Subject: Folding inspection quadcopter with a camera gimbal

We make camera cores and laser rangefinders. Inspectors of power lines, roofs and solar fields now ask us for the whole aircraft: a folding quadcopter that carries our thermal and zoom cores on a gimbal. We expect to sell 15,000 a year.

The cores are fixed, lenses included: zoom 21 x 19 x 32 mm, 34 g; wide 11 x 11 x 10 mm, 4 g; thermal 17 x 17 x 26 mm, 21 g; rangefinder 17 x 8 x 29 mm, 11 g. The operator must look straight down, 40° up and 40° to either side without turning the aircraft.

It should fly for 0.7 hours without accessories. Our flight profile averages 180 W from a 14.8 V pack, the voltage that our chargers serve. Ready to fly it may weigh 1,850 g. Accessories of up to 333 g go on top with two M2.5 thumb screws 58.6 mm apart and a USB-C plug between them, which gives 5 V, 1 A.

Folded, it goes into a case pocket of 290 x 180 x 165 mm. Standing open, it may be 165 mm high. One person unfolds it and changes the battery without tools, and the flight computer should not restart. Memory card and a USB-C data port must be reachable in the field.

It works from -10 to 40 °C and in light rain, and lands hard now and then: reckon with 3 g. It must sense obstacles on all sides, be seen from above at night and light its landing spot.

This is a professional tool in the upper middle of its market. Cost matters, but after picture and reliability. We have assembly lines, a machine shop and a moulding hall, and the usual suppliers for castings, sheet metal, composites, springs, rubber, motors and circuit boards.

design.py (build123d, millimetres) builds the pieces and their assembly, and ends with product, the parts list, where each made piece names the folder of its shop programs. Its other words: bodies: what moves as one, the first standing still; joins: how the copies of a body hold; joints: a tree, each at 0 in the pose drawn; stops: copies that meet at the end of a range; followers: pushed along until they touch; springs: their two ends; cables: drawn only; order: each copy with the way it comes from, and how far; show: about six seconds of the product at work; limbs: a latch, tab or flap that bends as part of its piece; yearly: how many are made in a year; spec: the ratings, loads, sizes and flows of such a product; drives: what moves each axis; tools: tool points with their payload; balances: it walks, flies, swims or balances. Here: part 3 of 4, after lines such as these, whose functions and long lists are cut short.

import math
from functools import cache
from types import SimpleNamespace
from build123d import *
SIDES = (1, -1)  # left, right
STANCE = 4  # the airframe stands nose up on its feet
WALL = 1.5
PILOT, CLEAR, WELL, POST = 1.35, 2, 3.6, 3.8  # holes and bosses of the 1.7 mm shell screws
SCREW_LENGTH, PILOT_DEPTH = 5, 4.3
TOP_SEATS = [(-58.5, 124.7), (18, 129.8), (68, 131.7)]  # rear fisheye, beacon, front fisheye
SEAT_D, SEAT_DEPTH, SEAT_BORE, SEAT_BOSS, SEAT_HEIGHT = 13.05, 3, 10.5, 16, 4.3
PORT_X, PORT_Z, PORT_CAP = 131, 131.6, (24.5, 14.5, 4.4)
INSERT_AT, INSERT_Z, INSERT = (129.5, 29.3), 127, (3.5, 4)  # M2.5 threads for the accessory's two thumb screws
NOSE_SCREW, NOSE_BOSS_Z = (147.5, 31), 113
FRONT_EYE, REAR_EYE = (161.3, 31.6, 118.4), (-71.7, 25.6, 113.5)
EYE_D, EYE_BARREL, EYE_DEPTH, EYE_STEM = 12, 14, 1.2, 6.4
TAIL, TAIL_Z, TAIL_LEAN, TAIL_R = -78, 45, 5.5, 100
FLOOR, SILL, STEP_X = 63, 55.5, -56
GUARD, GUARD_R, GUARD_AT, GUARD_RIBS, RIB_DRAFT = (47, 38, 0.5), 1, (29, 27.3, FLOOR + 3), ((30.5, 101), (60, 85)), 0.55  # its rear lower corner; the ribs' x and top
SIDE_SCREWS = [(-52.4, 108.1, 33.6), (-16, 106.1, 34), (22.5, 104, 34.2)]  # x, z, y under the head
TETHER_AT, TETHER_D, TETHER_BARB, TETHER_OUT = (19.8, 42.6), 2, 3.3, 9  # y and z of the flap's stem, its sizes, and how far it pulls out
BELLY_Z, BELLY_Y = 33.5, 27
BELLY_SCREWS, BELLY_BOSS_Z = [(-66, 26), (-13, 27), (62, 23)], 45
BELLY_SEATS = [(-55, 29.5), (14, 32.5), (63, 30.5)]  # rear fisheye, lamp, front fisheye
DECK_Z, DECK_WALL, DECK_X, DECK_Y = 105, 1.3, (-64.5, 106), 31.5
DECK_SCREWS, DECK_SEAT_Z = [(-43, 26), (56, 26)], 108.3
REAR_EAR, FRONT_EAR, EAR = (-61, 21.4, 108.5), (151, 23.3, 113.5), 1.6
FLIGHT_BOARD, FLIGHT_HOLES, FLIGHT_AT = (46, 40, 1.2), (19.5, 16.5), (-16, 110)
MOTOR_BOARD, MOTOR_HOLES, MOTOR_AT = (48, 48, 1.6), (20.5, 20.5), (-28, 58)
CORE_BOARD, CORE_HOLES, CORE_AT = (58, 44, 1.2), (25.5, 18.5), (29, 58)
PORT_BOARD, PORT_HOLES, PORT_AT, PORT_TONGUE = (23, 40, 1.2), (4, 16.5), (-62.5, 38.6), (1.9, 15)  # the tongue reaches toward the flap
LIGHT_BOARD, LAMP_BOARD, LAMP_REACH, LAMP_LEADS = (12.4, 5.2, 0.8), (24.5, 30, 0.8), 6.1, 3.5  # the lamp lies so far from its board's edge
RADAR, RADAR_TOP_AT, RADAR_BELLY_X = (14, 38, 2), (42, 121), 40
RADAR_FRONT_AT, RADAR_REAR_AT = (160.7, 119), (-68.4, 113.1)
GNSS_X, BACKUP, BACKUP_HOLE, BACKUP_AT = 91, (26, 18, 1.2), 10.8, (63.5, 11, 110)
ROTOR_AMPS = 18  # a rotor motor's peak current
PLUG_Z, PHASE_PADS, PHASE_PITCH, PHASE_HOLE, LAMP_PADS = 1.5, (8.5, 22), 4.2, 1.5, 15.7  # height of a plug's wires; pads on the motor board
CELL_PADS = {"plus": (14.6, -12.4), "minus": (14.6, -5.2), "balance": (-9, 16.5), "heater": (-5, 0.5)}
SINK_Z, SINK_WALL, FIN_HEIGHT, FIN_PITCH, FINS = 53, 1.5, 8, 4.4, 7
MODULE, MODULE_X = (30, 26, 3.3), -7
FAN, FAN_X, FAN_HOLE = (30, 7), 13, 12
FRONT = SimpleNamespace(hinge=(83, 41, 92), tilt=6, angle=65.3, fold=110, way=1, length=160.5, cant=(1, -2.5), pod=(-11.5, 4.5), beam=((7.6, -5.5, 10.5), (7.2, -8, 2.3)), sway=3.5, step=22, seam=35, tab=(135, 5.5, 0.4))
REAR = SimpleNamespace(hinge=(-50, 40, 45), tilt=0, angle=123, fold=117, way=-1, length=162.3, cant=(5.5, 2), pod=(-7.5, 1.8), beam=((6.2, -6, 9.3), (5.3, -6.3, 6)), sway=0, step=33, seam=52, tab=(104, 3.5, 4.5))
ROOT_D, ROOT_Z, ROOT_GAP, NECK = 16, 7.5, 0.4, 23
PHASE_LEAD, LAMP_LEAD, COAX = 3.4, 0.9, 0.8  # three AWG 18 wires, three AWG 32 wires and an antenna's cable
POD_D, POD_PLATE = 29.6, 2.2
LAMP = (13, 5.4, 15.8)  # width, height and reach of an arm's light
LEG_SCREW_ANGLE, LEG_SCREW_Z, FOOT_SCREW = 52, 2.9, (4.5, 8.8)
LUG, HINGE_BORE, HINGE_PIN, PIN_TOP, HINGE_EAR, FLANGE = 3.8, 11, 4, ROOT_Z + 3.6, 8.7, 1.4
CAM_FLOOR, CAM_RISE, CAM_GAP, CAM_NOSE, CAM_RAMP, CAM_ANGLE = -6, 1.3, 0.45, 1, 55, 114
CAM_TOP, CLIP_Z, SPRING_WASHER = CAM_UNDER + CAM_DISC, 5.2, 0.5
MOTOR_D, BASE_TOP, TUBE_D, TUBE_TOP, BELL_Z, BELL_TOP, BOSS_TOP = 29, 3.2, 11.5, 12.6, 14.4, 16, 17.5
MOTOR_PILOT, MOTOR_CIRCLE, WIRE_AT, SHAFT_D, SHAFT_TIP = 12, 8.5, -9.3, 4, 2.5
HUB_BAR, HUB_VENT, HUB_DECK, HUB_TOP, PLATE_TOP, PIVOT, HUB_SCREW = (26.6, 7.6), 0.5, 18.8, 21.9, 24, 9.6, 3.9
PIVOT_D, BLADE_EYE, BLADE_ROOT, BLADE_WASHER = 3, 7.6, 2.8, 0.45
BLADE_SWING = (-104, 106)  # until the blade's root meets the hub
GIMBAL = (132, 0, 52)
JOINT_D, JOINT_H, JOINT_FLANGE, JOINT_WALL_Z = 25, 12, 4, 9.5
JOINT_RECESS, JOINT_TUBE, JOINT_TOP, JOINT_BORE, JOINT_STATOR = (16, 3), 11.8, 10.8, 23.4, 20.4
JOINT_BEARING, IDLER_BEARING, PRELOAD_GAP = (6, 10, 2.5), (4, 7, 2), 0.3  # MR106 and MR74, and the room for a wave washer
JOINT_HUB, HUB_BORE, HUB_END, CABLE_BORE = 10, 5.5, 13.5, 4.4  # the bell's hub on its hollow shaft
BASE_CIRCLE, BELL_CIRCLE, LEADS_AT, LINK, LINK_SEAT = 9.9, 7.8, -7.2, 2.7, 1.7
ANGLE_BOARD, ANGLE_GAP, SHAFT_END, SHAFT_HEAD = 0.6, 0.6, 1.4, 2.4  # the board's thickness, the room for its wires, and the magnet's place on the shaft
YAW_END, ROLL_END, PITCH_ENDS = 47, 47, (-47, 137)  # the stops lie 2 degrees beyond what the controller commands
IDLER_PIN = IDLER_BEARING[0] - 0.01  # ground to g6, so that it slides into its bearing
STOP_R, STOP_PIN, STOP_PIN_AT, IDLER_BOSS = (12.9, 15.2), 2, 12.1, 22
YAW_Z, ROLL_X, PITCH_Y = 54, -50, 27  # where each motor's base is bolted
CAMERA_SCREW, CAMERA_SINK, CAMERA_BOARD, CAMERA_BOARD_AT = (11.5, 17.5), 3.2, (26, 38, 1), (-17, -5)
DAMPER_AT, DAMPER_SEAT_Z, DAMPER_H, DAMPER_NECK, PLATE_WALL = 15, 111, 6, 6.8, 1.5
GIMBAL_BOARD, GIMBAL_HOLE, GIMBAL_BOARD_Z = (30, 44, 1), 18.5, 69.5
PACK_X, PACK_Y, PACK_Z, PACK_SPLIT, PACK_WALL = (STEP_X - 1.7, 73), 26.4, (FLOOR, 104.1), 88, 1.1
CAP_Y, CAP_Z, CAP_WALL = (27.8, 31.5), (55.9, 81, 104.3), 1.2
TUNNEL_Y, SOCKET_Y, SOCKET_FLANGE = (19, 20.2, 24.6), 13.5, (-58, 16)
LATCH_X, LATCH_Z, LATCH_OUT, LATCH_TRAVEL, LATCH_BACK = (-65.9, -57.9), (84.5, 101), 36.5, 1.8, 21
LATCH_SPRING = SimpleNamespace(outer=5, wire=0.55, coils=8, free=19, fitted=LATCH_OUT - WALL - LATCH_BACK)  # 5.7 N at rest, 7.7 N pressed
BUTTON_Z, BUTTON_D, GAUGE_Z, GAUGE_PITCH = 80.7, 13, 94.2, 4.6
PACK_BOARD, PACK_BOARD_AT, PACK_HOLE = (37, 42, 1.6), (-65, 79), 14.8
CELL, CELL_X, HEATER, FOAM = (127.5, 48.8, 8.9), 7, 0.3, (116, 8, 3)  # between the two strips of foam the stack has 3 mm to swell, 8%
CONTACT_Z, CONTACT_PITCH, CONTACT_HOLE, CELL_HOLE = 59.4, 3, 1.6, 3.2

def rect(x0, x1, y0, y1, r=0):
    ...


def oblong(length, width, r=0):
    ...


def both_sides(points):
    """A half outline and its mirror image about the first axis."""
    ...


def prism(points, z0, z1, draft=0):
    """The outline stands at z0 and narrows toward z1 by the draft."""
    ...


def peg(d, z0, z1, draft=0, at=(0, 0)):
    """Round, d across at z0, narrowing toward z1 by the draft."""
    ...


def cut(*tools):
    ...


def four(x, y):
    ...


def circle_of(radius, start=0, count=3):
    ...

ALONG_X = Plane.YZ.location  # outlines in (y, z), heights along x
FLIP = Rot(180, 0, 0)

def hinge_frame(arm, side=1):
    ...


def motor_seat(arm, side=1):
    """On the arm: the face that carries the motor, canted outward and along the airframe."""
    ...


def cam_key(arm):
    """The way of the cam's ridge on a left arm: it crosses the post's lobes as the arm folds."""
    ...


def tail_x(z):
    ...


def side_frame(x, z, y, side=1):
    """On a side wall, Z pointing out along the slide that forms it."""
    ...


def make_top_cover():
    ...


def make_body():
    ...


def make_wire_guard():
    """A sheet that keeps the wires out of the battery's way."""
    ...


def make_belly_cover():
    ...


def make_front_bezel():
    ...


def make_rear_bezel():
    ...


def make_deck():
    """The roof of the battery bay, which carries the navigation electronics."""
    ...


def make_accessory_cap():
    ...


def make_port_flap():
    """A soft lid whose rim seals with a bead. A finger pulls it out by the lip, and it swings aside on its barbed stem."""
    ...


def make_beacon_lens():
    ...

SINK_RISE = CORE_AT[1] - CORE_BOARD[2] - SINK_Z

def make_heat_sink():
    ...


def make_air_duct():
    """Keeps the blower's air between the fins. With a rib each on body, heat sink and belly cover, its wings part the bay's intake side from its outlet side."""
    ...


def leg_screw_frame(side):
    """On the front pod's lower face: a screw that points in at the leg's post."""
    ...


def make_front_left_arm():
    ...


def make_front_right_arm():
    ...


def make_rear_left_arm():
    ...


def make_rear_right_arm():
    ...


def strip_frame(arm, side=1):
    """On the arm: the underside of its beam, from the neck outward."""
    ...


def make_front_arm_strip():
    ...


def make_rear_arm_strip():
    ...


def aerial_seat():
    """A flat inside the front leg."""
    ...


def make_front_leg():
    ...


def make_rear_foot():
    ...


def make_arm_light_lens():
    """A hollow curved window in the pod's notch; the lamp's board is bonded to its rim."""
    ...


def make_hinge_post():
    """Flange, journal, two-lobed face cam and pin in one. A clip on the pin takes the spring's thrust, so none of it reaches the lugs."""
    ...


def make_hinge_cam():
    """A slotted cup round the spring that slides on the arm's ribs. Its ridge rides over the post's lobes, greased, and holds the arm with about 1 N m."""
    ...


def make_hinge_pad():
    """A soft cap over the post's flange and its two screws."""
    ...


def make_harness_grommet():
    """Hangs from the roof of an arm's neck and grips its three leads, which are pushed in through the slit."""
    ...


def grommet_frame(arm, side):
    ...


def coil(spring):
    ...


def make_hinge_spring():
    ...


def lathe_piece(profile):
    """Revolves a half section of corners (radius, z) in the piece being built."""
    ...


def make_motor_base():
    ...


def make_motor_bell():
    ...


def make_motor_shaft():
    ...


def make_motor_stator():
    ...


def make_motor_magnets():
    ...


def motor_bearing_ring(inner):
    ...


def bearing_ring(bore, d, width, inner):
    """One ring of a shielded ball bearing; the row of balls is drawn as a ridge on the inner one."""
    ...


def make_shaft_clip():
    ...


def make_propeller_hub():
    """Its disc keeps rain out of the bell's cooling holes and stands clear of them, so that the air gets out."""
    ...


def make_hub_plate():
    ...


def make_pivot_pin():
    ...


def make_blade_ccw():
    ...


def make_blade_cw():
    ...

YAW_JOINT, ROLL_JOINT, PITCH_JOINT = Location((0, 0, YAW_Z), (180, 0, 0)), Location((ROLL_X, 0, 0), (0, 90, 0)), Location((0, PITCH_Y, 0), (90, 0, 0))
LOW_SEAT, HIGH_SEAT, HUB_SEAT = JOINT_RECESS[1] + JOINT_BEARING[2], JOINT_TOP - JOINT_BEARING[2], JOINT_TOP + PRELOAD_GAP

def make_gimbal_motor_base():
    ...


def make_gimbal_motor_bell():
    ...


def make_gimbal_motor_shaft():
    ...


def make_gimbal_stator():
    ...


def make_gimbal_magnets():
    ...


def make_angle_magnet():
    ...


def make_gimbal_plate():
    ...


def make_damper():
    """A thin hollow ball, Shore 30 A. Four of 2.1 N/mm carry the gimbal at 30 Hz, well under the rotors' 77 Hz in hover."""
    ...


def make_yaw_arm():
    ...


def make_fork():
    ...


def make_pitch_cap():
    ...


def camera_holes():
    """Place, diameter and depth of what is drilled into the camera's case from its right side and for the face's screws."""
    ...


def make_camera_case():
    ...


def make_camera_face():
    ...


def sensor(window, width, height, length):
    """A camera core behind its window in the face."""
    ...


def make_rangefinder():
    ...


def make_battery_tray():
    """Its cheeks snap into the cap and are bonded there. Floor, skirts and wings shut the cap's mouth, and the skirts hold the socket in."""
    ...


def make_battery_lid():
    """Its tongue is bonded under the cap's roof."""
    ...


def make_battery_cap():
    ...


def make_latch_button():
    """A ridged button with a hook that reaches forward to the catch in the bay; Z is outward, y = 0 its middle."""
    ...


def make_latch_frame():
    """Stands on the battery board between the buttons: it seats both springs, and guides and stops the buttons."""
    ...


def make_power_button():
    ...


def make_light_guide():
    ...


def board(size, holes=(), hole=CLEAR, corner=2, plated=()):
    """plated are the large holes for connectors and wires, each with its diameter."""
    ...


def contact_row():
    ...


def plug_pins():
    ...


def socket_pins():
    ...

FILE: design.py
def phase_pins(sx, sy):
    return [(sx * (PHASE_PADS[0] + k * PHASE_PITCH), sy * PHASE_PADS[1]) for k in (-1, 0, 1)]


def make_motor_board():
    phases = [(at, PHASE_HOLE) for corner in four(1, 1) for at in phase_pins(*corner)]
    return board(MOTOR_BOARD, four(*MOTOR_HOLES), plated=[(at, CONTACT_HOLE) for at in plug_pins()] + phases)


def make_core_board():
    return board(CORE_BOARD, four(*CORE_HOLES))


def make_flight_board():
    return board(FLIGHT_BOARD, four(*FLIGHT_HOLES))


def make_port_board():
    (length, width, thickness), (reach, half) = PORT_BOARD, PORT_TONGUE
    with BuildPart() as part:
        add(prism(both_sides([(length / 2, width / 2, 1), (-length / 2, width / 2, 1), (-length / 2, half + reach), (-length / 2 - reach, half)]), 0, thickness))
        with Locations(*((PORT_HOLES[0], s * PORT_HOLES[1], thickness) for s in SIDES)):
            Hole(CLEAR / 2)
    return part.part


def make_gimbal_board():
    return board(GIMBAL_BOARD, [(0, s * GIMBAL_HOLE) for s in SIDES], 1.8)


def make_camera_board():
    return board(CAMERA_BOARD)


def make_battery_board():
    plated = [*((at, CONTACT_HOLE) for at in socket_pins()), (CELL_PADS["plus"], CELL_HOLE), (CELL_PADS["minus"], CELL_HOLE)]
    return board(PACK_BOARD, [(s * PACK_HOLE, 0) for s in SIDES], plated=plated)


def make_light_board():
    return board(LIGHT_BOARD, corner=0.5)


def make_lamp_board():
    """Large enough for its copper to shed the lamp's heat."""
    length, width, thickness = LAMP_BOARD
    with BuildPart() as part:
        add(prism(rect(-LAMP_REACH, length - LAMP_REACH, -width / 2, width / 2, 2), 0, thickness))
    return part.part


def make_angle_board():
    with BuildPart() as part:
        Cylinder(JOINT_RECESS[0] / 2 - 0.03, ANGLE_BOARD, align=(Align.CENTER, Align.CENTER, Align.MIN))
        Cylinder(4.4 / 2, 2, mode=Mode.SUBTRACT)
    return part.part


# ---------------------------------------------------------------- bought parts
def block(length, width, height, corner=0.5):
    with BuildPart() as part:
        with BuildSketch():
            RectangleRounded(length, width, corner)
        extrude(amount=height)
    return part.part


def revolved(profile):
    with BuildPart() as part:
        lathe_piece(profile)
    return part.part


def washer(bore, d, thickness):
    return revolved([(bore / 2, 0), (d / 2, 0), (d / 2, thickness), (bore / 2, thickness)])


def tapping_screw(length):
    """1.7 mm pan head with a cross recess."""
    with BuildPart() as screw:
        lathe_piece([(0, -length), (0.15, -length), (0.85, 1.36 - length), (0.85, 0), (1.6, 0), (1.6, 0.75), (1.1, 1.4), (0, 1.4)])
        cut(prism(oblong(1.7, 0.4), 0.6, 2), prism(oblong(0.4, 1.7), 0.6, 2))
    return screw.part


def socket_screw(d, length, head, height, key, dome=0.15):
    with BuildPart() as screw:
        lathe_piece([(0, -length), (d * 0.38, -length), (d / 2, d * 0.12 - length), (d / 2, 0), (head / 2, 0), (head / 2, height - dome), (head / 2 - dome, height), (0, height)])
        with BuildSketch(Plane.XY.offset(height)):
            RegularPolygon(key / 2, 6, major_radius=False)
        extrude(amount=-height * 0.55, mode=Mode.SUBTRACT)
    return screw.part


def countersunk_screw(d, length, head, key):
    with BuildPart() as screw:
        lathe_piece([(0, -length), (d * 0.4, -length), (d / 2, d * 0.1 - length), (d / 2, (d - head) / 2), (head / 2, 0), (0, 0)])
        with BuildSketch():
            RegularPolygon(key / 2, 6, major_radius=False)
        extrude(amount=-d * 0.4, mode=Mode.SUBTRACT)
    return screw.part


def make_vision_camera():
    r = EYE_D / 2
    return revolved([(0, -8), (EYE_STEM / 2, -8), (EYE_STEM / 2, -EYE_DEPTH), (r, -EYE_DEPTH), (r, -0.1), (r - 0.9, -0.1), (r - 2.2, -0.7), (2, -0.4), (0, -0.3)])


def make_fisheye_camera():
    with BuildPart() as eye:
        with BuildSketch(Plane.XZ):
            with BuildLine():
                Polyline((0, 1.5), (0, -SEAT_DEPTH - 5), (5, -SEAT_DEPTH - 5), (5, -SEAT_DEPTH), (6.5, -SEAT_DEPTH), (6.5, 0), (5.4, 0))
                RadiusArc((5.4, 0), (0, 1.5), -10.5)
            make_face()
        revolve(axis=Axis.Z)
    return eye.part


def make_gnss_module():
    with BuildPart() as module:
        add(prism(oblong(27, 27, 1), 0, 4))
        add(prism(oblong(25, 25, 3), 4, 8))
        add(peg(2.5, 8, 8.6))
    return module.part


def make_backup_supply():
    with BuildPart() as module:
        add(board(BACKUP, [(s * BACKUP_HOLE, 0) for s in SIDES]))
        add(prism(oblong(17, 17, 2), BACKUP[2], 8))
    return module.part


def make_blower():
    """Draws air in from below and blows it aft through the fins."""
    size, height = FAN
    with BuildPart() as blower:
        add(prism(oblong(size, size, 3), 0, height))
        cut(peg(19, 1, height + 1), peg(24, 1, height - 1), prism(rect(-size, 0, -12, 12), 1, height - 1))
        add(peg(10, 0.5, height - 1))
        with PolarLocations(0, 17):
            add(prism([(4.6, 0), (11.3, 2), (11.2, 2.5), (4.6, 0.5)], 1.6, height - 1.6))
        with Locations((FAN_HOLE, FAN_HOLE, height), (FAN_HOLE, -FAN_HOLE, height)):
            Hole(1.8 / 2)
    return blower.part


def make_accessory_socket():
    """USB Type-C receptacle."""
    with BuildPart() as socket:
        add(prism(oblong(8.94, 3.26, 1.5), -4.5, 2.3))
        cut(prism(oblong(8.34, 2.56, 1.2), -3.5, 3) - prism(oblong(6.7, 0.7), -4, 1))
    return socket.part


def make_accessory_insert():
    d, length = INSERT
    return revolved([(1.25, 0), (1.25, -length), (d / 2, -length), (d / 2, 0)])


def make_wire_bead():
    """Silicone laid round an arm's leads where they are soldered, so that folding the arm doesn't work the joints."""
    with BuildPart() as bead:
        add(prism(rect(PHASE_PADS[0] - PHASE_PITCH - 1.8, LAMP_PADS + 1.6, -2.6, 2.6, 1.5), 0, 3, 4))
        cut(peg(PHASE_LEAD, 0, 3, -5, (PHASE_PADS[0], 0)), peg(LAMP_LEAD, 0, 3, at=(LAMP_PADS, 0)))
    return bead.part


def make_shaft_sleeve():
    """Lines a hollow gimbal shaft, so that the cables don't chafe on the metal. Their flat plugs pass it lengthwise."""
    return revolved([(2, SHAFT_END - 0.1), (CABLE_BORE / 2 - 0.03, SHAFT_END - 0.1), (CABLE_BORE / 2 - 0.03, HUB_END + 0.1), (2, HUB_END + 0.1)])


def dowel(d, length, lead):
    return revolved([(0, 0), (d / 2 - lead, 0), (d / 2, lead), (d / 2, length - lead), (d / 2 - lead, length), (0, length)])


def contact_blades():
    return [prism(rect(STEP_X - 6, STEP_X, y - 0.3, y + 0.3), CONTACT_Z - 1.4, CONTACT_Z + 1.4) for y in contact_row()]


def make_battery_plug():
    edge = MOTOR_AT[0] - MOTOR_BOARD[0] / 2
    with BuildPart() as plug:
        add(prism(rect(STEP_X, edge, -13.8, 13.8), MOTOR_AT[1] - 2, FLOOR - WALL - 0.2))
        add(prism(rect(edge, edge + 5, -13.8, 13.8), MOTOR_AT[1], MOTOR_AT[1] + 1.5))
        add(contact_blades())
    return plug.part


def make_battery_socket():
    with BuildPart() as socket:
        for front, half in ((STEP_X - 0.2, SOCKET_Y), SOCKET_FLANGE):
            add(prism(rect(PACK_BOARD_AT[0], front, -half, half), CAP_Z[0] + CAP_WALL + 0.2, FLOOR - 0.2))
        cut(*contact_blades())
    return socket.part


# ---------------------------------------------------------------- where everything sits
AIRFRAME = Location((0, 0, 0), (0, -STANCE, 0))

CORNERS = [("front left", FRONT, 1), ("front right", FRONT, -1), ("rear left", REAR, 1), ("rear right", REAR, -1)]
ROTOR_POSE = [(37, 90, -86), (-31, -100, 73), (-84, -79, 96), (60, 94, -73)]  # the hub's angle from the arm, and the fold of each blade

HINGES = [AIRFRAME * hinge_frame(arm, side) for _, arm, side in CORNERS]
ARMS = [hinge * Rot(0, 0, side * arm.angle) for hinge, (_, arm, side) in zip(HINGES, CORNERS)]
CAMS = [place * Rot(0, 0, side * cam_key(arm)) for place, (_, arm, side) in zip(ARMS, CORNERS)]
STRIPS = [place * strip_frame(arm, side) for place, (_, arm, side) in zip(ARMS, CORNERS)]
PODS = [place * Pos(arm.length, 0, arm.pod[0]) for place, (_, arm, _) in zip(ARMS, CORNERS)]
MOTORS = [place * motor_seat(arm, side) for place, (_, arm, side) in zip(ARMS, CORNERS)]
ROTORS = [motor * Rot(0, 0, pose[0]) for motor, pose in zip(MOTORS, ROTOR_POSE)]
PIVOTS = [rotor * Rot(0, 0, 180 * k) * Pos(PIVOT, 0) for rotor in ROTORS for k in (0, 1)]
BLADES = [pivot * Pos(0, 0, HUB_DECK + BLADE_ROOT / 2) * Rot(0, 0, ROTOR_POSE[k // 2][1 + k % 2]) for k, pivot in enumerate(PIVOTS)]
MOTOR_BEARINGS = [motor * Pos(0, 0, z) for motor in MOTORS for z in (-1, TUBE_TOP - 4)]
UNDER_LUG = -ROOT_Z - ROOT_GAP - LUG

HEAD = AIRFRAME * Pos(*GIMBAL)
JOINTS = [HEAD * joint for joint in (YAW_JOINT, ROLL_JOINT, PITCH_JOINT)]
IDLER = HEAD * Location((0, -PITCH_Y + 0.5, 0), (-90, 0, 0))
JOINT_BEARINGS = [joint * Pos(0, 0, z) for joint in JOINTS for z in (JOINT_RECESS[1], HIGH_SEAT)]
FACING = {1: Rot(0, 90, 0), -1: Rot(0, -90, 0)}  # Z to the nose or to the tail

MOTOR_PCB = AIRFRAME * Pos(MOTOR_AT[0], 0, MOTOR_AT[1]) * FLIP
CORE_PCB = AIRFRAME * Pos(CORE_AT[0], 0, CORE_AT[1]) * FLIP
FLIGHT_PCB = AIRFRAME * Pos(FLIGHT_AT[0], 0, FLIGHT_AT[1])
PORT_PCB = AIRFRAME * Pos(PORT_AT[0], 0, PORT_AT[1])
GIMBAL_PCB = HEAD * Pos(0, 0, GIMBAL_BOARD_Z)
CAMERA_PCB = HEAD * Pos(*CAMERA_BOARD_AT) * ALONG_X
PACK_PCB = AIRFRAME * Pos(PACK_BOARD_AT[0], 0, PACK_BOARD_AT[1]) * Rot(0, 0, 180) * ALONG_X
POWER_KEY = AIRFRAME * Pos(tail_x(BUTTON_Z), 0, BUTTON_Z) * ALONG_X
SINK = AIRFRAME * Pos(CORE_AT[0], 0, SINK_Z)
BLOWER = SINK * Pos(FAN_X, 0, -SINK_WALL) * FLIP
TOP_LENSES = [AIRFRAME * Pos(x, 0, z) for x, z in TOP_SEATS]
BELLY_LENSES = [AIRFRAME * Pos(x, 0, z) * FLIP for x, z in BELLY_SEATS]
LIGHTS = [pod * Pos(11 - LIGHT_BOARD[2], 0, LAMP[1] / 2) * ALONG_X for pod in PODS]
LAMPS = [lens * Pos(0, 0, -SEAT_HEIGHT - LAMP_BOARD[2]) * Rot(0, 0, turn) for lens, turn in ((TOP_LENSES[1], 180), (BELLY_LENSES[1], 0))]
EYES = [AIRFRAME * Pos(x, side * y, z) * FACING[way] for way, (x, y, z) in ((1, FRONT_EYE), (-1, REAR_EYE)) for side in SIDES]
RADARS = [AIRFRAME * Pos(RADAR_FRONT_AT[0], 0, RADAR_FRONT_AT[1]) * FACING[-1], AIRFRAME * Pos(RADAR_REAR_AT[0], 0, RADAR_REAR_AT[1]) * FACING[1],
          AIRFRAME * Pos(RADAR_TOP_AT[0], 0, RADAR_TOP_AT[1]), AIRFRAME * Pos(RADAR_BELLY_X, 0, BELLY_Z + WALL)]
ANTENNAS = [*(pod * aerial_seat() * Pos(-10, 0) for pod in PODS[:2]), *(strip * Pos(70, 0, 0.6) for strip in STRIPS[2:]),
            *(AIRFRAME * Pos(20, side * 26, DECK_Z + DECK_WALL) * Pos(0, -side * 3) for side in SIDES)]
GUARDS = [AIRFRAME * Location((GUARD_AT[0], side * GUARD_AT[1], GUARD_AT[2]), (side * (90 - RIB_DRAFT), 0, 0)) * Pos(GUARD[0] / 2, side * GUARD[1] / 2) for side in SIDES]
LATCHES = [AIRFRAME * Location((0, 0, sum(LATCH_Z) / 2), (-side * 90, 0, 0)) for side in SIDES]
CELL_FLOORS = [PACK_Z[0] + PACK_WALL + k * CELL[2] + HEATER * (k > 1) for k in range(4)]
CELLS = [AIRFRAME * Pos(CELL_X, 0, z) for z in CELL_FLOORS]

SHELL_SCREWS = {
    "side": [AIRFRAME * side_frame(x, z, y, side) for side in SIDES for x, z, y in SIDE_SCREWS],
    "nose": [AIRFRAME * Pos(NOSE_SCREW[0], side * NOSE_SCREW[1], NOSE_BOSS_Z - 1.3) * FLIP for side in SIDES],
    "belly": [AIRFRAME * Pos(x, side * y, BELLY_BOSS_Z - 1.3) * FLIP for x, y in BELLY_SCREWS for side in SIDES],
    "deck": [AIRFRAME * Pos(x, side * y, DECK_SEAT_Z - DECK_WALL) * FLIP for x, y in DECK_SCREWS for side in SIDES],
    "front bezel": [AIRFRAME * Pos(FRONT_EAR[0], side * FRONT_EAR[1], FRONT_EAR[2] + EAR) for side in SIDES],
    "rear bezel": [AIRFRAME * Pos(REAR_EAR[0], side * REAR_EAR[1], REAR_EAR[2] + EAR) for side in SIDES],
    "motor board": [MOTOR_PCB * Pos(x, y, MOTOR_BOARD[2]) for x, y in four(*MOTOR_HOLES)],
    "flight board": [FLIGHT_PCB * Pos(x, y, FLIGHT_BOARD[2]) for x, y in four(*FLIGHT_HOLES)],
    "backup": [AIRFRAME * Pos(*BACKUP_AT) * Pos(s * BACKUP_HOLE, 0, BACKUP[2]) for s in SIDES],
    "port board": [PORT_PCB * Pos(PORT_HOLES[0], side * PORT_HOLES[1], PORT_BOARD[2]) for side in SIDES],
    "battery board": [PACK_PCB * Pos(side * PACK_HOLE, 0) * FLIP for side in SIDES],
    "hinge": [hinge * Pos(s * HINGE_EAR, 0, UNDER_LUG - FLANGE) * FLIP for hinge in HINGES for s in SIDES],
    "leg": [*(pod * leg_screw_frame(s) for pod in PODS[:2] for s in SIDES), *(pod * Pos(FOOT_SCREW[0], s * FOOT_SCREW[1], -1.4) * FLIP for pod in PODS[2:] for s in SIDES)],
}
GIMBAL_SCREWS = {
    "base": [joint * Pos(x, y, -LINK_SEAT) * FLIP for joint in JOINTS for x, y in circle_of(BASE_CIRCLE)],
    "bell": [joint * Pos(x, y, JOINT_H + LINK_SEAT) for joint in JOINTS for x, y in circle_of(BELL_CIRCLE)],
    "board": [GIMBAL_PCB * Pos(0, side * GIMBAL_HOLE, GIMBAL_BOARD[2]) for side in SIDES],
}
FACE_SCREWS = [HEAD * place * Pos(0, 0, 0.1) * FLIP for place, _, _ in camera_holes()[-4:]]
MOTOR_SCREWS = [motor * Pos(x, y, -POD_PLATE) * FLIP for motor in MOTORS for x, y in circle_of(MOTOR_CIRCLE)]
HUB_SCREWS = [rotor * Pos(s * HUB_SCREW, 0, PLATE_TOP) for rotor in ROTORS for s in SIDES]
SINK_SCREWS = [SINK * Pos(x, y, -SINK_WALL) * FLIP for x, y in four(*CORE_HOLES)]
FAN_SCREWS = [BLOWER * Pos(FAN_HOLE, s * FAN_HOLE, FAN[1]) for s in SIDES]


def copies(piece, places):
    return [place * piece for place in places]


if __name__ == "__main__":
    assembly = Compound(children=[
        AIRFRAME * make_body(),  # Body-1
        AIRFRAME * make_top_cover(),  # Top cover-1
        AIRFRAME * make_belly_cover(),  # Belly cover-1
        AIRFRAME * make_front_bezel(),  # Front bezel-1
        AIRFRAME * make_rear_bezel(),  # Rear bezel-1
        AIRFRAME * make_deck(),  # Deck-1
        AIRFRAME * Pos(PORT_X, 0, PORT_Z) * make_accessory_cap(),  # Accessory cap-1
        AIRFRAME * Pos(PORT_X, 0, PORT_Z) * make_accessory_socket(),  # Accessory socket-1
        *copies(make_accessory_insert(), [AIRFRAME * Pos(INSERT_AT[0], side * INSERT_AT[1], INSERT_Z) for side in SIDES]),  # Accessory insert
        AIRFRAME * make_port_flap(),  # Port flap-1
        *copies(make_wire_guard(), GUARDS),  # Wire guard
        *copies(make_beacon_lens(), [lens * Pos(0, 0, -SEAT_DEPTH) for lens in (TOP_LENSES[1], BELLY_LENSES[1])]),  # Beacon lens
        *copies(make_fisheye_camera(), TOP_LENSES[::2] + BELLY_LENSES[::2]),  # Fisheye camera
        *copies(make_vision_camera(), EYES),  # Vision camera
        *copies(block(*RADAR), RADARS),  # Radar
        *copies(block(30, 4.5, 0.8), ANTENNAS),  # Antenna
        AIRFRAME * Pos(GNSS_X, 0, DECK_Z + DECK_WALL) * make_gnss_module(),  # Satellite receiver-1
        AIRFRAME * Pos(*BACKUP_AT) * make_backup_supply(),  # Backup supply-1
        MOTOR_PCB * make_motor_board(),  # Motor board-1
        CORE_PCB * make_core_board(),  # Core board-1
        FLIGHT_PCB * make_flight_board(),  # Flight board-1
        PORT_PCB * make_port_board(),  # Port board-1
        *copies(make_light_board(), LIGHTS),  # Light board
        *copies(make_lamp_board(), LAMPS),  # Lamp board
        *copies(make_wire_bead(), [MOTOR_PCB * Pos(0, side * PHASE_PADS[1], MOTOR_BOARD[2]) * Rot(0, 0, turn) for side in SIDES for turn in (0, 180)]),  # Wire bead
        AIRFRAME * make_battery_plug(),  # Battery plug-1
        CORE_PCB * Pos(MODULE_X, 0, CORE_BOARD[2]) * block(*MODULE),  # Processor module-1
        SINK * Pos(MODULE_X, 0) * block(26, 22, SINK_RISE - MODULE[2]),  # Thermal pad-1
        SINK * make_heat_sink(),  # Heat sink-1
        BLOWER * make_blower(),  # Blower-1
        AIRFRAME * make_air_duct(),  # Air duct-1
        ARMS[0] * make_front_left_arm(),  # Front left arm-1
        ARMS[1] * make_front_right_arm(),  # Front right arm-1
        ARMS[2] * make_rear_left_arm(),  # Rear left arm-1
        ARMS[3] * make_rear_right_arm(),  # Rear right arm-1
        *copies(make_front_arm_strip(), STRIPS[:2]),  # Front arm strip
        *copies(make_rear_arm_strip(), STRIPS[2:]),  # Rear arm strip
        *copies(make_front_leg(), PODS[:2]),  # Front leg
        *copies(make_rear_foot(), PODS[2:]),  # Rear foot
        *copies(make_arm_light_lens(), PODS),  # Arm light lens
        *copies(make_harness_grommet(), [place * grommet_frame(arm, side) for place, (_, arm, side) in zip(ARMS, CORNERS)]),  # Harness grommet
        *copies(make_hinge_post(), HINGES),  # Hinge post
        *copies(make_hinge_cam(), CAMS),  # Hinge cam
        *copies(make_hinge_spring(), [cam * Pos(0, 0, CAM_TOP) for cam in CAMS]),  # Hinge spring
        *copies(washer(4.3, 8, SPRING_WASHER), [hinge * Pos(0, 0, CLIP_Z - SPRING_WASHER) for hinge in HINGES]),  # Spring washer
        *copies(washer(4.2, 7.6, ROOT_GAP), [hinge * Pos(0, 0, ROOT_Z) for hinge in HINGES]),  # Hinge shim
        *copies(washer(11.2, 15, 0.3), [hinge * Pos(0, 0, -ROOT_Z - 0.3) for hinge in HINGES]),  # Hinge washer
        *copies(make_hinge_pad(), [hinge * Pos(0, 0, UNDER_LUG) for hinge in HINGES]),  # Hinge pad
        *copies(make_motor_base(), MOTORS),  # Motor base
        *copies(make_motor_stator(), MOTORS),  # Motor stator
        *copies(make_motor_magnets(), ROTORS),  # Motor magnets
        *copies(make_motor_bell(), ROTORS),  # Motor bell
        *copies(make_motor_shaft(), ROTORS),  # Motor shaft
        *copies(motor_bearing_ring(False), MOTOR_BEARINGS),  # Motor bearing outer
        *copies(motor_bearing_ring(True), MOTOR_BEARINGS),  # Motor bearing inner
        *copies(make_shaft_clip(), [*(rotor * Pos(0, 0, -1.62) for rotor in ROTORS), *(hinge * Pos(0, 0, CLIP_Z) for hinge in HINGES)]),  # Shaft clip
        *copies(make_propeller_hub(), ROTORS),  # Propeller hub
        *copies(make_hub_plate(), ROTORS),  # Hub plate
        *copies(make_pivot_pin(), PIVOTS),  # Pivot pin
        *copies(washer(3.1, 7.2, BLADE_WASHER), [pivot * Pos(0, 0, HUB_TOP - BLADE_WASHER) for pivot in PIVOTS]),  # Blade washer
        *copies(make_blade_cw(), BLADES[:2] + BLADES[6:]),  # Blade CW
        *copies(make_blade_ccw(), BLADES[2:6]),  # Blade CCW
        HEAD * make_gimbal_plate(),  # Gimbal plate-1
        *copies(make_damper(), [AIRFRAME * Pos(GIMBAL[0] + x, y, DAMPER_SEAT_Z) for x, y in four(DAMPER_AT, DAMPER_AT)]),  # Damper
        GIMBAL_PCB * make_gimbal_board(),  # Gimbal board-1
        *copies(make_gimbal_motor_base(), JOINTS),  # Gimbal motor base
        *copies(make_gimbal_stator(), JOINTS),  # Gimbal stator
        *copies(make_gimbal_magnets(), JOINTS),  # Gimbal magnets
        *copies(make_gimbal_motor_bell(), JOINTS),  # Gimbal motor bell
        *copies(make_gimbal_motor_shaft(), JOINTS),  # Gimbal motor shaft
        *copies(make_shaft_sleeve(), JOINTS),  # Shaft sleeve
        *copies(bearing_ring(*JOINT_BEARING, False), JOINT_BEARINGS),  # Gimbal bearing outer
        *copies(bearing_ring(*JOINT_BEARING, True), JOINT_BEARINGS),  # Gimbal bearing inner
        *copies(washer(6.1, 7.4, PRELOAD_GAP), [joint * Pos(0, 0, JOINT_TOP) for joint in JOINTS]),  # Wave washer
        IDLER * bearing_ring(*IDLER_BEARING, False),  # Idler bearing outer-1
        IDLER * bearing_ring(*IDLER_BEARING, True),  # Idler bearing inner-1
        *copies(make_angle_magnet(), JOINTS),  # Angle magnet
        *copies(make_angle_board(), [joint * Pos(0, 0, ANGLE_GAP) for joint in JOINTS]),  # Angle board
        HEAD * make_yaw_arm(),  # Yaw arm-1
        HEAD * make_fork(),  # Fork-1
        IDLER * Pos(0, 0, -0.5 - LINK) * dowel(IDLER_PIN, 6, 0.3),  # Idler pin-1
        IDLER * Pos(-STOP_PIN_AT, 0, -0.5 - LINK) * dowel(STOP_PIN, 5, 0.2),  # Stop pin-1
        *copies(make_pitch_cap(), [HEAD * Location((0, side * (PITCH_Y + LINK), 0), (-side * 90, 0, 0)) for side in SIDES]),  # Pitch cap
        HEAD * make_camera_case(),  # Camera case-1
        HEAD * make_camera_face(),  # Camera face-1
        CAMERA_PCB * make_camera_board(),  # Camera board-1
        HEAD * sensor("zoom", 21, 19, 31),  # Zoom camera-1
        HEAD * sensor("wide", 11, 11, 9),  # Wide camera-1
        HEAD * sensor("thermal", 17, 17, 25),  # Thermal camera-1
        HEAD * make_rangefinder(),  # Rangefinder-1
        AIRFRAME * make_battery_tray(),  # Battery tray-1
        AIRFRAME * make_battery_lid(),  # Battery lid-1
        AIRFRAME * make_battery_cap(),  # Battery cap-1
        *copies(block(*CELL, 2), CELLS),  # Cell
        *copies(block(*FOAM), [CELLS[3] * Pos(0, side * 18, CELL[2]) for side in SIDES]),  # Cell foam
        CELLS[1] * Pos(0, 0, CELL[2]) * block(CELL[0], CELL[1] - 2, HEATER),  # Cell heater-1
        PACK_PCB * make_battery_board(),  # Battery board-1
        AIRFRAME * make_battery_socket(),  # Battery socket-1
        POWER_KEY * make_power_button(),  # Power button-1
        AIRFRAME * Pos(tail_x(GAUGE_Z) + 0.1, 0, GAUGE_Z) * ALONG_X * make_light_guide(),  # Light guide-1
        AIRFRAME * Pos(PACK_BOARD_AT[0], 0, sum(LATCH_Z) / 2) * ALONG_X * make_latch_frame(),  # Latch frame-1
        *copies(make_latch_button(), LATCHES),  # Latch button
        *copies(coil(LATCH_SPRING), [latch * Pos(sum(LATCH_X) / 2, 0, LATCH_BACK) for latch in LATCHES]),  # Latch spring
        *copies(tapping_screw(SCREW_LENGTH), sum(SHELL_SCREWS.values(), [])),  # Shell screw
        *copies(tapping_screw(10), SINK_SCREWS),  # Sink screw
        *copies(socket_screw(1.6, 10, 3, 1.6, 1.5), FAN_SCREWS),  # Blower screw
        *copies(socket_screw(1.6, 4, 3, 1.6, 1.5), sum(GIMBAL_SCREWS.values(), [])),  # Gimbal screw
        *copies(countersunk_screw(1.6, 4, 3, 0.9), FACE_SCREWS),  # Face screw
        *copies(socket_screw(2.5, 5, 4.7, 1.4, 1.5, 1.1), MOTOR_SCREWS),  # Motor screw
        *copies(countersunk_screw(2, 10, 4.48, 1.3), HUB_SCREWS),  # Hub screw
    ])


# ---------------------------------------------------------------- the product
def spot(frame, *point):
    return [round(v, 3) for v in (frame * Pos(*point or (0, 0, 0))).position]


def toward(frame, *way):
    return [round(b - a, 5) for a, b in zip(frame.position, (frame * Pos(*way or (0, 0, 1))).position)]


def named(piece, *numbers):
    return [f"{piece}-{n}" for n in numbers]


def screws(groups, piece, key):
    """Names and places of one group of screws."""
    first = sum(len(groups[k]) for k in list(groups)[:list(groups).index(key)])
    return [(f"{piece}-{first + n}", place) for n, place in enumerate(groups[key], 1)]


def shell(key):
    return screws(SHELL_SCREWS, "Shell screw", key)


def small(key):
    return screws(GIMBAL_SCREWS, "Gimbal screw", key)


def listed(piece, places):
    return [(f"{piece}-{n}", place) for n, place in enumerate(places, 1)]


def only(group):
    return [name for name, _ in group]


def put(names, frame=None, way=(0, 0, 1), travel=30):
    names = [names] if isinstance(names, str) else names
    return {"put": names, "from": toward(frame, *way), "travel": travel} if frame else {"put": names}


def drive_in(group, travel=25):
    return [put(name, place, travel=travel) for name, place in group]


def bearing(kind, n):
    return [f"{kind} bearing outer-{n}", f"{kind} bearing inner-{n}"]


def made(material, finish):
    return {"material": material, "finish": finish}


def bought(name, finish, grams, material=None):
    return {"bought": name, "finish": finish, "grams": grams, **({"material": material} if material else {})}


UP, DOWN, AHEAD, ASTERN, LEFT, RIGHT = (0, 0, 1), (0, 0, -1), (1, 0, 0), (-1, 0, 0), (0, 1, 0), (0, -1, 0)
GREY, DARK, GUN, BLACK = "#7d8088 plastic", "#55575a plastic", "#4a4b4d paint", "#2b2b2c plastic"
MADE = {
    "Body": made("PA6-GF30", GREY), "Top cover": made("PC-ABS", GREY), "Belly cover": made("PA6-GF30", DARK), "Front bezel": made("PC-ABS", GREY), "Rear bezel": made("PC-ABS", GREY),
    "Deck": made("PA6-GF30", BLACK), "Air duct": made("PA6-GF30", BLACK), "Accessory cap": made("TPE", GREY), "Port flap": made("TPE", GREY), "Beacon lens": made("PC", "clear"), "Heat sink": made("aluminium A380", "aluminium"),
    **{name: made("PA6-GF30", GREY) for name in ("Front left arm", "Front right arm", "Rear left arm", "Rear right arm", "Front arm strip", "Rear arm strip")},
    "Front leg": made("PC-ABS", GREY), "Rear foot": made("PC-ABS", GREY), "Arm light lens": made("PC", "#c9cbcd plastic"),
    "Hinge post": made("stainless steel 420", "stainless steel"), "Hinge cam": made("stainless steel 420", "stainless steel"), "Hinge spring": made("spring steel", "steel"), "Hinge pad": made("TPE", DARK),
    "Harness grommet": made("TPE", "black rubber"), "Wire guard": made("PC", BLACK),
    "Motor base": made("aluminium 6061-T6", "black anodised"), "Motor bell": made("aluminium 6061-T6", "#7a1622 anodised"), "Motor shaft": made("stainless steel 420", "stainless steel"),
    "Propeller hub": made("PA6-GF30", "black plastic"), "Hub plate": made("PA6-GF30", BLACK), "Pivot pin": {**made("stainless steel 304", "stainless steel"), "set": True},
    "Blade CW": made("PA6-GF30", BLACK), "Blade CCW": made("PA6-GF30", BLACK),
    **{name: made("aluminium A380", GUN) for name in ("Gimbal plate", "Yaw arm", "Fork", "Camera case", "Camera face")},
    "Damper": made("silicone", "black rubber"), "Pitch cap": made("PC-ABS", "#4a4b4d plastic"),
    "Gimbal motor base": made("aluminium 6061-T6", "#4a4b4d anodised"), "Gimbal motor bell": made("aluminium 6061-T6", "#4a4b4d anodised"), "Gimbal motor shaft": made("stainless steel 303", "stainless steel"),
    "Battery tray": made("PC-ABS V0", DARK), "Battery lid": made("PC-ABS V0", DARK), "Battery cap": made("PC-ABS V0", GREY), "Latch frame": made("PC-ABS V0", DARK),
    "Latch button": made("acetal (POM)", GREY), "Latch spring": made("stainless steel 304", "stainless steel"),
    "Power button": made("TPE", "#7d8088 rubber"), "Light guide": made("PC", "clear"),
    **{f"{name} board": made("FR4", "#16301f plastic") for name in ("Motor", "Core", "Flight", "Port", "Light", "Lamp", "Gimbal", "Angle", "Camera", "Battery")},
}
ROTOR_MOTOR = f"frameless outer-rotor brushless motor 2407, 12 slots 14 poles, 700 KV, 14.8 V, {ROTOR_AMPS} A"
GIMBAL_MOTOR = "frameless outer-rotor brushless gimbal motor 2003, 12 slots 14 poles, 14.8 V, 0.04 N m"
BOUGHT = {
    "Accessory socket": bought("USB Type-C receptacle, upright, with lead", "stainless steel", 1), "Accessory insert": {"bought": "INSERT M2.5x4"},
    "Fisheye camera": bought("fisheye camera module, USB 2.0, 3.3 V", "#151215 plastic", 2), "Vision camera": bought("stereo vision camera module, USB 2.0, 3.3 V", "#1c1518 plastic", 2),
    "Radar": bought("60 GHz radar module 38 x 14 x 2, 3.3 V", "#b99a4a plastic", 2), "Antenna": bought("printed antenna 0.9 / 2.4 / 5.8 GHz, self-adhesive", "black plastic", 0.5),
    "Satellite receiver": bought("GNSS receiver module with 25 mm ceramic patch, 3.3 V", "#d8b99a plastic", 16),
    "Backup supply": bought("backup supply module 5 V 2 A: 0.5 Wh cell with protection, thermistor, charger and converter", "#20407a plastic", 7),
    "Battery plug": bought("8-blade battery connector 80 A, plug", "gold", 3), "Battery socket": bought("8-blade battery connector 80 A, receptacle", "black plastic", 3),
    "Processor module": bought("processor and radio module with shield can, 5 V 8 W", "nickel", 12), "Thermal pad": bought("soft thermal gap pad 26 x 22, 0.75 thick when free", "#5aa0d8 rubber", 1, "silicone"),
    "Blower": bought("blower fan 30 x 30 x 7, 5 V 1 W", "black plastic", 6), "Hinge shim": bought("PTFE washer 4.2 x 7.6 x 0.4", "white plastic", 0.03, "PTFE"),
    "Hinge washer": bought("PTFE washer 11.2 x 15 x 0.3", "white plastic", 0.05, "PTFE"), "Spring washer": bought("small washer ISO 7092, 4.3 x 8 x 0.5", "stainless steel", 0.14, "stainless steel 304"),
    "Blade washer": bought("friction washer 3.1 x 7.2 x 0.45, dense polyurethane foam", "black rubber", 0.01, "foam"),
    "Motor stator": bought(ROTOR_MOTOR, "copper", 22), "Motor magnets": bought(ROTOR_MOTOR, "#1d1d1e paint", 12),
    "Motor bearing outer": {"bought": "BEARING 684"}, "Motor bearing inner": {"bought": "BEARING 684"}, "Shaft clip": {"bought": "DIN6799 3.2"},
    "Gimbal stator": bought(GIMBAL_MOTOR, "copper", 5.5), "Gimbal magnets": bought(GIMBAL_MOTOR, "nickel", 3),
    "Gimbal bearing outer": bought("ball bearing MR106 6 x 10 x 2.5", "steel", 0.35, "bearing steel"), "Gimbal bearing inner": bought("ball bearing MR106 6 x 10 x 2.5", "steel", 0.2, "bearing steel"),
    "Idler bearing outer": bought("ball bearing MR74 4 x 7 x 2", "steel", 0.2, "bearing steel"), "Idler bearing inner": bought("ball bearing MR74 4 x 7 x 2", "steel", 0.1, "bearing steel"),
    "Wave washer": bought("wave washer 6.1 x 7.4, 0.6 high when free, 5 N at 0.3", "stainless steel", 0.01, "stainless spring steel 301"),
    "Wire bead": bought("neutral-cure silicone adhesive", "white rubber", 0.2, "silicone"), "Shaft sleeve": bought("thin-wall nylon tube 4 x 4.35 x 12.3", "white plastic", 0.03, "PA6"),
    "Angle magnet": bought("ring magnet 8 x 6 x 1, diametral", "nickel", 0.2), "Idler pin": bought("ground dowel pin 4 g6 x 6", "stainless steel", 0.6, "stainless steel 303"), "Stop pin": {"bought": "ISO2338 2x5"},
    "Zoom camera": bought("48 MP zoom camera core, 11.8 to 43.3 mm, MIPI CSI-2, 3.3 V", "#14181c plastic", 34), "Wide camera": bought("48 MP wide camera core, MIPI CSI-2, 3.3 V", "#14181c plastic", 4),
    "Thermal camera": bought("640 x 512 thermal camera core, 9.1 mm germanium lens, USB 2.0, 3.3 V", "#2a2430 plastic", 21), "Rangefinder": bought("laser rangefinder module 1200 m, 3.3 V", "#14181c plastic", 11),
    "Cell": bought("lithium polymer pouch cell 3.69 V 9.25 Ah, 127.5 x 48.8 x 8.9", "aluminium", 117), "Cell foam": bought("soft polyurethane foam strip 116 x 8, 4 thick when free, self-adhesive", "black rubber", 0.3, "foam"),
    "Cell heater": bought("film heater 14.8 V 20 W with thermistor and thermal fuse", "#c8781e plastic", 2),
    # The machine screws come with a thread-locking patch
    "Shell screw": {"bought": "TAPPING 1.7x5", "finish": "blackened steel"}, "Sink screw": {"bought": "TAPPING 1.7x10"}, "Blower screw": {"bought": "ISO4762 M1.6x10"},
    "Gimbal screw": {"bought": "ISO4762 M1.6x4", "finish": "blackened steel"}, "Motor screw": {"bought": "ISO7380 M2.5x5"}, "Hub screw": {"bought": "ISO10642 M2x10", "finish": "stainless steel"},
    "Face screw": {**bought("countersunk socket screw M1.6 x 4, head 3", "blackened steel", 0.07, "steel"), "threads": [{"male": True, "d": 1.6, "pitch": 0.35, "from": [0, 0, -0.7], "to": [0, 0, -4]}]},
}
pieces = {**{name: {"folder": name.lower().replace(" ", "_"), **entry} for name, entry in MADE.items()}, **BOUGHT}

bodies, joins, joints, stops, followers, springs, drives, order = {"airframe": []}, [], [], [], [], [], [], []
STOWED = 6  # the folded blades lie so many degrees outboard of the folded arm


def stowed(k):
    """Rotor and blades of a corner, turned to lie side by side along the arm."""
    (corner, arm, side), (hub, *folds) = CORNERS[k], ROTOR_POSE[k]
    square = [math.copysign(92, fold) for fold in folds]
    turn = (side * arm.way * STOWED - math.copysign(90, folds[0]) - hub) % 360 - 180
    return {f"{corner} rotor": turn, **{f"{corner} blade {j + 1}": square[j] - folds[j] for j in (0, 1)}}


def folded(k):
    corner, arm, side = CORNERS[k]
    return {f"{corner} fold": side * arm.way * arm.fold}

for k, (corner, arm, side) in enumerate(CORNERS):
    n, two, three = k + 1, (2 * k + 1, 2 * k + 2), slice(3 * k, 3 * k + 3)
    front, hinge, motor, pod = arm is FRONT, HINGES[k], MOTORS[k], PODS[k]
    limb = f"{corner.capitalize()} arm-1"
    strip, leg = (f"Front arm strip-{n}", f"Front leg-{n}") if front else (f"Rear arm strip-{n - 2}", f"Rear foot-{n - 2}")
    blades = named("Blade CW", *(j - 4 * (k == 3) for j in two)) if k in (0, 3) else named("Blade CCW", *(j - 2 for j in two))
    post, cam, spring, seat, shim, thrust, pad = (f"{piece}-{n}" for piece in ("Hinge post", "Hinge cam", "Hinge spring", "Spring washer", "Hinge shim", "Hinge washer", "Hinge pad"))
    lens, lamp, antenna, base, stator, magnets, bell, shaft, clip, hub, plate = (f"{piece}-{n}" for piece in (
        "Arm light lens", "Light board", "Antenna", "Motor base", "Motor stator", "Motor magnets", "Motor bell", "Motor shaft", "Shaft clip", "Propeller hub", "Hub plate"))
    post_clip, grommet = f"Shaft clip-{n + 4}", f"Harness grommet-{n}"
    pins, hub_screws, motor_screws = named("Pivot pin", *two), listed("Hub screw", HUB_SCREWS)[2 * k:2 * k + 2], listed("Motor screw", MOTOR_SCREWS)[three]
    leg_screws, washers = shell("leg")[2 * k:2 * k + 2], named("Blade washer", *two)
    bodies[f"{corner} arm"] = [limb, strip, grommet, leg, lens, lamp, antenna, base, stator, *named("Motor bearing outer", *two), *only(motor_screws + leg_screws)]
    bodies[f"{corner} cam"] = [cam]
    bodies[f"{corner} rotor"] = [magnets, bell, shaft, clip, hub, plate, *pins, *washers, *named("Motor bearing inner", *two), *only(hub_screws)]
    joins += [[strip, limb, "weld"], [grommet, limb, "glue"], [lens, limb, "glue"], [lamp, lens, "glue"], [antenna, leg if front else strip, "glue"], [pad, post, "glue"], [stator, base, "glue"], [magnets, bell, "glue"], [shaft, bell, "press"], [clip, shaft, "snap"], [post_clip, post, "snap"],
              *([f"Motor bearing outer-{j}", base, "press"] for j in two), [f"Motor bearing inner-{two[1]}", shaft, "glue"], *([pin, hub, "stake"] for pin in pins)]
    turn = side * arm.way * arm.fold
    joints += [{"name": f"{corner} fold", "type": "hinge", "on": "airframe", "moves": f"{corner} arm", "at": spot(hinge), "axis": toward(hinge), "range": sorted((0, turn)), "holds_by": [cam, post], "lifted": True,
                "after": {**stowed(k), **({**stowed(k + 2), **folded(k + 2)} if front else {})}},
               {"name": f"{corner} cam", "type": "slide", "on": f"{corner} arm", "moves": f"{corner} cam", "at": spot(hinge), "axis": toward(hinge), "range": [-CAM_GAP, CAM_RISE - CAM_GAP + 0.05]},
               {"name": f"{corner} rotor", "type": "hinge", "on": f"{corner} arm", "moves": f"{corner} rotor", "at": spot(motor), "axis": toward(motor)}]
    stops += [{"joint": f"{corner} fold", "at": at, "between": [limb, "Body-1"]} for at in (0, turn)]
    followers.append({"joint": f"{corner} cam", "between": [cam, post], "toward": -1})
    springs.append({"copy": spring, "from": [f"{corner} cam", spot(hinge, 0, 0, CAM_TOP)], "to": ["airframe", spot(hinge, 0, 0, CLIP_Z - SPRING_WASHER)]})
    drives.append({"joint": f"{corner} rotor", "by": [stator, magnets], "rated": 0.12, "peak": 0.24, "speed": 45000, "brake": False})
    for j, blade in enumerate(blades):
        bodies[f"{corner} blade {j + 1}"] = [blade]
        hand, fold = -1 if k in (0, 3) else 1, ROTOR_POSE[k][1 + j]
        joints.append({"name": f"{corner} blade {j + 1}", "type": "hinge", "on": f"{corner} rotor", "moves": f"{corner} blade {j + 1}", "at": spot(BLADES[2 * k + j]), "axis": toward(motor),
                       "range": sorted(hand * end - fold for end in BLADE_SWING), "holds_by": [washers[j], blade], "after": {f"{corner} blade {2 - j}": -ROTOR_POSE[k][2 - j]}})
    order += [
        {"group": f"{corner} bell", "steps": [put(bell), put(shaft, motor, DOWN), put(magnets, motor, DOWN)]},
        {"group": f"{corner} motor", "steps": [put(base), put(bearing("Motor", two[0]), motor, DOWN), put(bearing("Motor", two[1]), motor), put(stator, motor), put(f"@{corner} bell", motor), put(clip, ROTORS[k], ASTERN)]},
        {"group": f"{corner} lamp", "steps": [put(lens), put(lamp, pod, ASTERN)]},
        {"group": f"{corner} aerial", "steps": [put(leg if front else strip), put(antenna, ANTENNAS[k], ASTERN if front else UP, 50)]},
        {"group": f"{corner} arm", "steps": [put(limb), put(f"@{corner} motor", motor), *drive_in(motor_screws), put(f"@{corner} lamp", pod, DOWN), put(grommet, hinge, DOWN), put(strip if front else f"@{corner} aerial", STRIPS[k], DOWN),
                                            put(f"@{corner} aerial" if front else leg, pod, DOWN), *drive_in(leg_screws), put(shim, hinge), put(thrust, hinge, DOWN)]},
        {"group": f"{corner} detent", "steps": [put(post), put(cam, hinge), put(spring, hinge), put(seat, hinge), put(post_clip, hinge, ASTERN)]},
        {"group": f"{corner} propeller", "steps": [put(hub), *(put(blade, motor) for blade in blades), put(washers, motor), put(plate, motor), put(pins, motor)]},
    ]

LINKS = ["airframe", "yaw arm", "fork", "camera"]
bodies["yaw arm"], bodies["fork"] = ["Yaw arm-1"], ["Fork-1", "Idler pin-1", "Stop pin-1", "Idler bearing inner-1", *named("Pitch cap", 1, 2)]
SENSORS = ["Zoom camera-1", "Wide camera-1", "Thermal camera-1", "Rangefinder-1"]
bodies["camera"] = ["Camera case-1", "Camera face-1", "Camera board-1", "Idler bearing outer-1", *SENSORS, *only(listed("Face screw", FACE_SCREWS))]
AXES = (("yaw", [-YAW_END, YAW_END], ["Yaw arm-1", "Gimbal plate-1"]), ("roll", [-ROLL_END, ROLL_END], ["Fork-1", "Yaw arm-1"]), ("pitch", list(PITCH_ENDS), ["Camera case-1", "Stop pin-1"]))
for k, (axis, travel, meet) in enumerate(AXES):
    n, two, three, joint = k + 1, (2 * k + 1, 2 * k + 2), slice(3 * k, 3 * k + 3), JOINTS[k]
    base, stator, magnets, bell, shaft, wave, sleeve, magnet, sensor_board = (f"{piece}-{n}" for piece in (
        "Gimbal motor base", "Gimbal stator", "Gimbal magnets", "Gimbal motor bell", "Gimbal motor shaft", "Wave washer", "Shaft sleeve", "Angle magnet", "Angle board"))
    bodies[LINKS[k]] += [base, stator, sensor_board, *named("Gimbal bearing outer", *two), *only(small("base")[three])]
    bodies[LINKS[n]] += [magnets, bell, shaft, wave, sleeve, magnet, *named("Gimbal bearing inner", *two), *only(small("bell")[three])]
    # The inner rings are bonded while the wave washer preloads them
    joins += [[stator, base, "glue"], [sensor_board, base, "glue"], [magnets, bell, "glue"], [shaft, bell, "press"], [magnet, shaft, "glue"], [sleeve, shaft, "glue"],
              *([f"Gimbal bearing outer-{j}", base, "press"] for j in two), *([f"Gimbal bearing inner-{j}", shaft, "glue"] for j in two)]
    joints.append({"name": f"gimbal {axis}", "type": "hinge", "on": LINKS[k], "moves": LINKS[n], "at": spot(HEAD), "axis": toward(HEAD, *(UP, AHEAD, LEFT)[k]), "range": travel})
    stops += [{"joint": f"gimbal {axis}", "at": at, "between": meet} for at in travel]
    drives.append({"joint": f"gimbal {axis}", "by": [stator, magnets], "rated": 0.02, "peak": 0.04, "speed": 200, "brake": False})
    order += [{"group": f"{axis} bell", "steps": [put(bell), put(magnets, joint, DOWN)]},
              {"group": f"{axis} motor", "steps": [put(base), put(bearing("Gimbal", two[0]), joint, DOWN), put(bearing("Gimbal", two[1]), joint), put(stator, joint), put(shaft, joint, DOWN), put(wave, joint),
                                                   put(f"@{axis} bell", joint), put(sleeve, joint), put(magnet, joint, DOWN), put(sensor_board, joint, DOWN)]}]
joins += [["Idler pin-1", "Fork-1", "press"], ["Stop pin-1", "Fork-1", "press"], ["Idler bearing outer-1", "Camera case-1", "press"], ["Camera board-1", "Camera case-1", "glue"],
          *([cap, "Fork-1", "glue"] for cap in named("Pitch cap", 1, 2)), *([core, "Camera face-1", "glue"] for core in SENSORS)]

CELL_NAMES, FOAMS = named("Cell", 1, 2, 3, 4), named("Cell foam", 1, 2)
stack = ["Battery tray-1", *CELL_NAMES[:2], "Cell heater-1", *CELL_NAMES[2:]]
bodies["battery"] = ["Battery tray-1", "Battery lid-1", "Battery cap-1", *CELL_NAMES, *FOAMS, "Cell heater-1", "Battery board-1", "Battery socket-1", "Power button-1", "Light guide-1", "Latch frame-1", *named("Latch spring", 1, 2), *only(shell("battery board"))]
joints.append({"name": "battery", "type": "slide", "on": "airframe", "moves": "battery", "at": spot(PACK_PCB), "axis": toward(AIRFRAME, *ASTERN), "range": [0, 155], "comes_out": True,
               "after": {"left latch": LATCH_TRAVEL, "right latch": LATCH_TRAVEL}, "holds_by": ["Latch button-1", "Body-1"]})
stops.append({"joint": "battery", "at": 0, "between": ["Battery cap-1", "Body-1"]})
for n, (hand, latch) in enumerate(zip(("left", "right"), LATCHES), 1):
    bodies[f"{hand} latch"] = [f"Latch button-{n}"]
    joints.append({"name": f"{hand} latch", "type": "slide", "on": "battery", "moves": f"{hand} latch", "at": spot(latch, sum(LATCH_X) / 2, 0, LATCH_OUT), "axis": toward(latch, *DOWN), "range": [0, LATCH_TRAVEL]})
    stops += [{"joint": f"{hand} latch", "at": at, "between": [f"Latch button-{n}", stop]} for at, stop in ((0, "Battery cap-1"), (LATCH_TRAVEL, "Latch frame-1"))]
    springs.append({"copy": f"Latch spring-{n}", "from": ["battery", spot(latch, sum(LATCH_X) / 2, 0, LATCH_BACK)], "to": [f"{hand} latch", spot(latch, sum(LATCH_X) / 2, 0, LATCH_OUT - WALL)]})
joins += [["Battery lid-1", "Battery tray-1", "glue"], ["Battery cap-1", "Battery lid-1", "glue"], ["Battery cap-1", "Battery tray-1", "glue"], ["Battery cap-1", "Battery tray-1", "snap"], ["Battery socket-1", "Battery board-1", "solder"],
          ["Power button-1", "Battery cap-1", "glue"], ["Light guide-1", "Battery cap-1", "glue"], ["Latch frame-1", "Battery board-1", "glue"],
          *([a, b, "glue"] for a, b in zip(stack, stack[1:])), *([foam, CELL_NAMES[-1], "glue"] for foam in FOAMS)]

bodies["accessory cap"], bodies["port flap"] = ["Accessory cap-1"], ["Port flap-1"]
joints += [{"name": "accessory cap", "type": "slide", "on": "airframe", "moves": "accessory cap", "at": spot(AIRFRAME, PORT_X, 0, PORT_Z), "axis": toward(AIRFRAME), "range": [0, 20], "loose": True},
           {"name": "port flap", "type": "turn-slide", "on": "airframe", "moves": "port flap", "at": spot(AIRFRAME, TAIL, *TETHER_AT), "axis": toward(AIRFRAME, *ASTERN),
            "range": {"slide": [0, TETHER_OUT], "turn": [0, 180]}, "after": {"port flap.slide": TETHER_OUT}, "holds_by": ["Port flap-1", "Body-1"]}]
stops += [{"joint": "port flap.slide", "at": at, "between": ["Port flap-1", "Body-1"]} for at in (0, TETHER_OUT)]

# The thermal pad holds by its own tack, and the antennas and the heater by their adhesive backs
BEADS, INSERTS, WIRE_GUARDS = named("Wire bead", 1, 2, 3, 4), named("Accessory insert", 1, 2), named("Wire guard", 1, 2)
joins += [["Accessory socket-1", "Top cover-1", "glue"], ["Battery plug-1", "Motor board-1", "solder"],
          ["Processor module-1", "Core board-1", "solder"], ["Thermal pad-1", "Processor module-1", "glue"], ["Air duct-1", "Heat sink-1", "glue"], *([bead, "Motor board-1", "glue"] for bead in BEADS),
          *([part, "Top cover-1", "glue"] for part in ("Beacon lens-1", "Fisheye camera-1", "Fisheye camera-2", "Lamp board-1")), *([insert, "Top cover-1", "press"] for insert in INSERTS), *([guard, "Body-1", "glue"] for guard in WIRE_GUARDS),
          *([part, "Belly cover-1", "glue"] for part in ("Beacon lens-2", "Fisheye camera-3", "Fisheye camera-4", "Lamp board-2", "Radar-4")),
          *([part, "Front bezel-1", "glue"] for part in ("Vision camera-1", "Vision camera-2", "Radar-1")), *([part, "Rear bezel-1", "glue"] for part in ("Vision camera-3", "Vision camera-4", "Radar-2")),
          *([part, "Deck-1", "glue"] for part in ("Radar-3", "Antenna-5", "Antenna-6", "Satellite receiver-1"))]

order += [
    {"group": "face", "steps": [put("Camera face-1"), *(put(core, HEAD, ASTERN) for core in SENSORS)]},
    {"group": "camera", "steps": [put("Camera case-1"), put("@pitch motor", HEAD, LEFT), *drive_in(small("bell")[6:], 50), put(bearing("Idler", 1), HEAD, RIGHT), put("Camera board-1", HEAD, AHEAD, 50),
                                  put("@face", HEAD, AHEAD, 50), *drive_in(listed("Face screw", FACE_SCREWS))]},
    {"group": "gimbal", "steps": [put("Yaw arm-1"), put("@yaw motor", HEAD), *drive_in(small("bell")[:3]), put("@roll motor", HEAD, AHEAD), *drive_in(small("base")[3:6]), put("Fork-1", HEAD, AHEAD, 70), *drive_in(small("bell")[3:6]),
                                  put("@camera", HEAD, AHEAD, 70), *drive_in(small("base")[6:]), put(["Idler pin-1", "Stop pin-1"], HEAD, RIGHT), put("Pitch cap-1", HEAD, LEFT), put("Pitch cap-2", HEAD, RIGHT)]},
    {"group": "mount", "steps": [put("Gimbal plate-1"), put(named("Damper", 1, 2, 3, 4), HEAD, DOWN)]},
    {"group": "motor board", "steps": [put("Motor board-1"), put("Battery plug-1", AIRFRAME)]},
    {"group": "core board", "steps": [put("Core board-1"), put("Processor module-1", CORE_PCB), put("Thermal pad-1", CORE_PCB)]},
    {"group": "cooler", "steps": [put("Heat sink-1"), put("Blower-1", BLOWER), *drive_in(listed("Blower screw", FAN_SCREWS)), put("Air duct-1", BLOWER)]},
    {"group": "belly", "steps": [put("Belly cover-1"), put(["Beacon lens-2", "Fisheye camera-3", "Fisheye camera-4"], AIRFRAME, DOWN), put(["Lamp board-2", "Radar-4", "Port board-1"], AIRFRAME), *drive_in(shell("port board"))]},
    {"group": "nose", "steps": [put("Front bezel-1"), put(named("Vision camera", 1, 2), AIRFRAME, AHEAD), put("Radar-1", AIRFRAME, ASTERN)]},
    {"group": "tail", "steps": [put("Rear bezel-1"), put(named("Vision camera", 3, 4), AIRFRAME, ASTERN), put("Radar-2", AIRFRAME, AHEAD)]},
    {"group": "deck", "steps": [put("Deck-1"), put("@tail", AIRFRAME), *drive_in(shell("rear bezel")), put(["Flight board-1", "Radar-3", "Antenna-5", "Antenna-6", "Satellite receiver-1", "Backup supply-1"], AIRFRAME), *drive_in(shell("flight board") + shell("backup"))]},
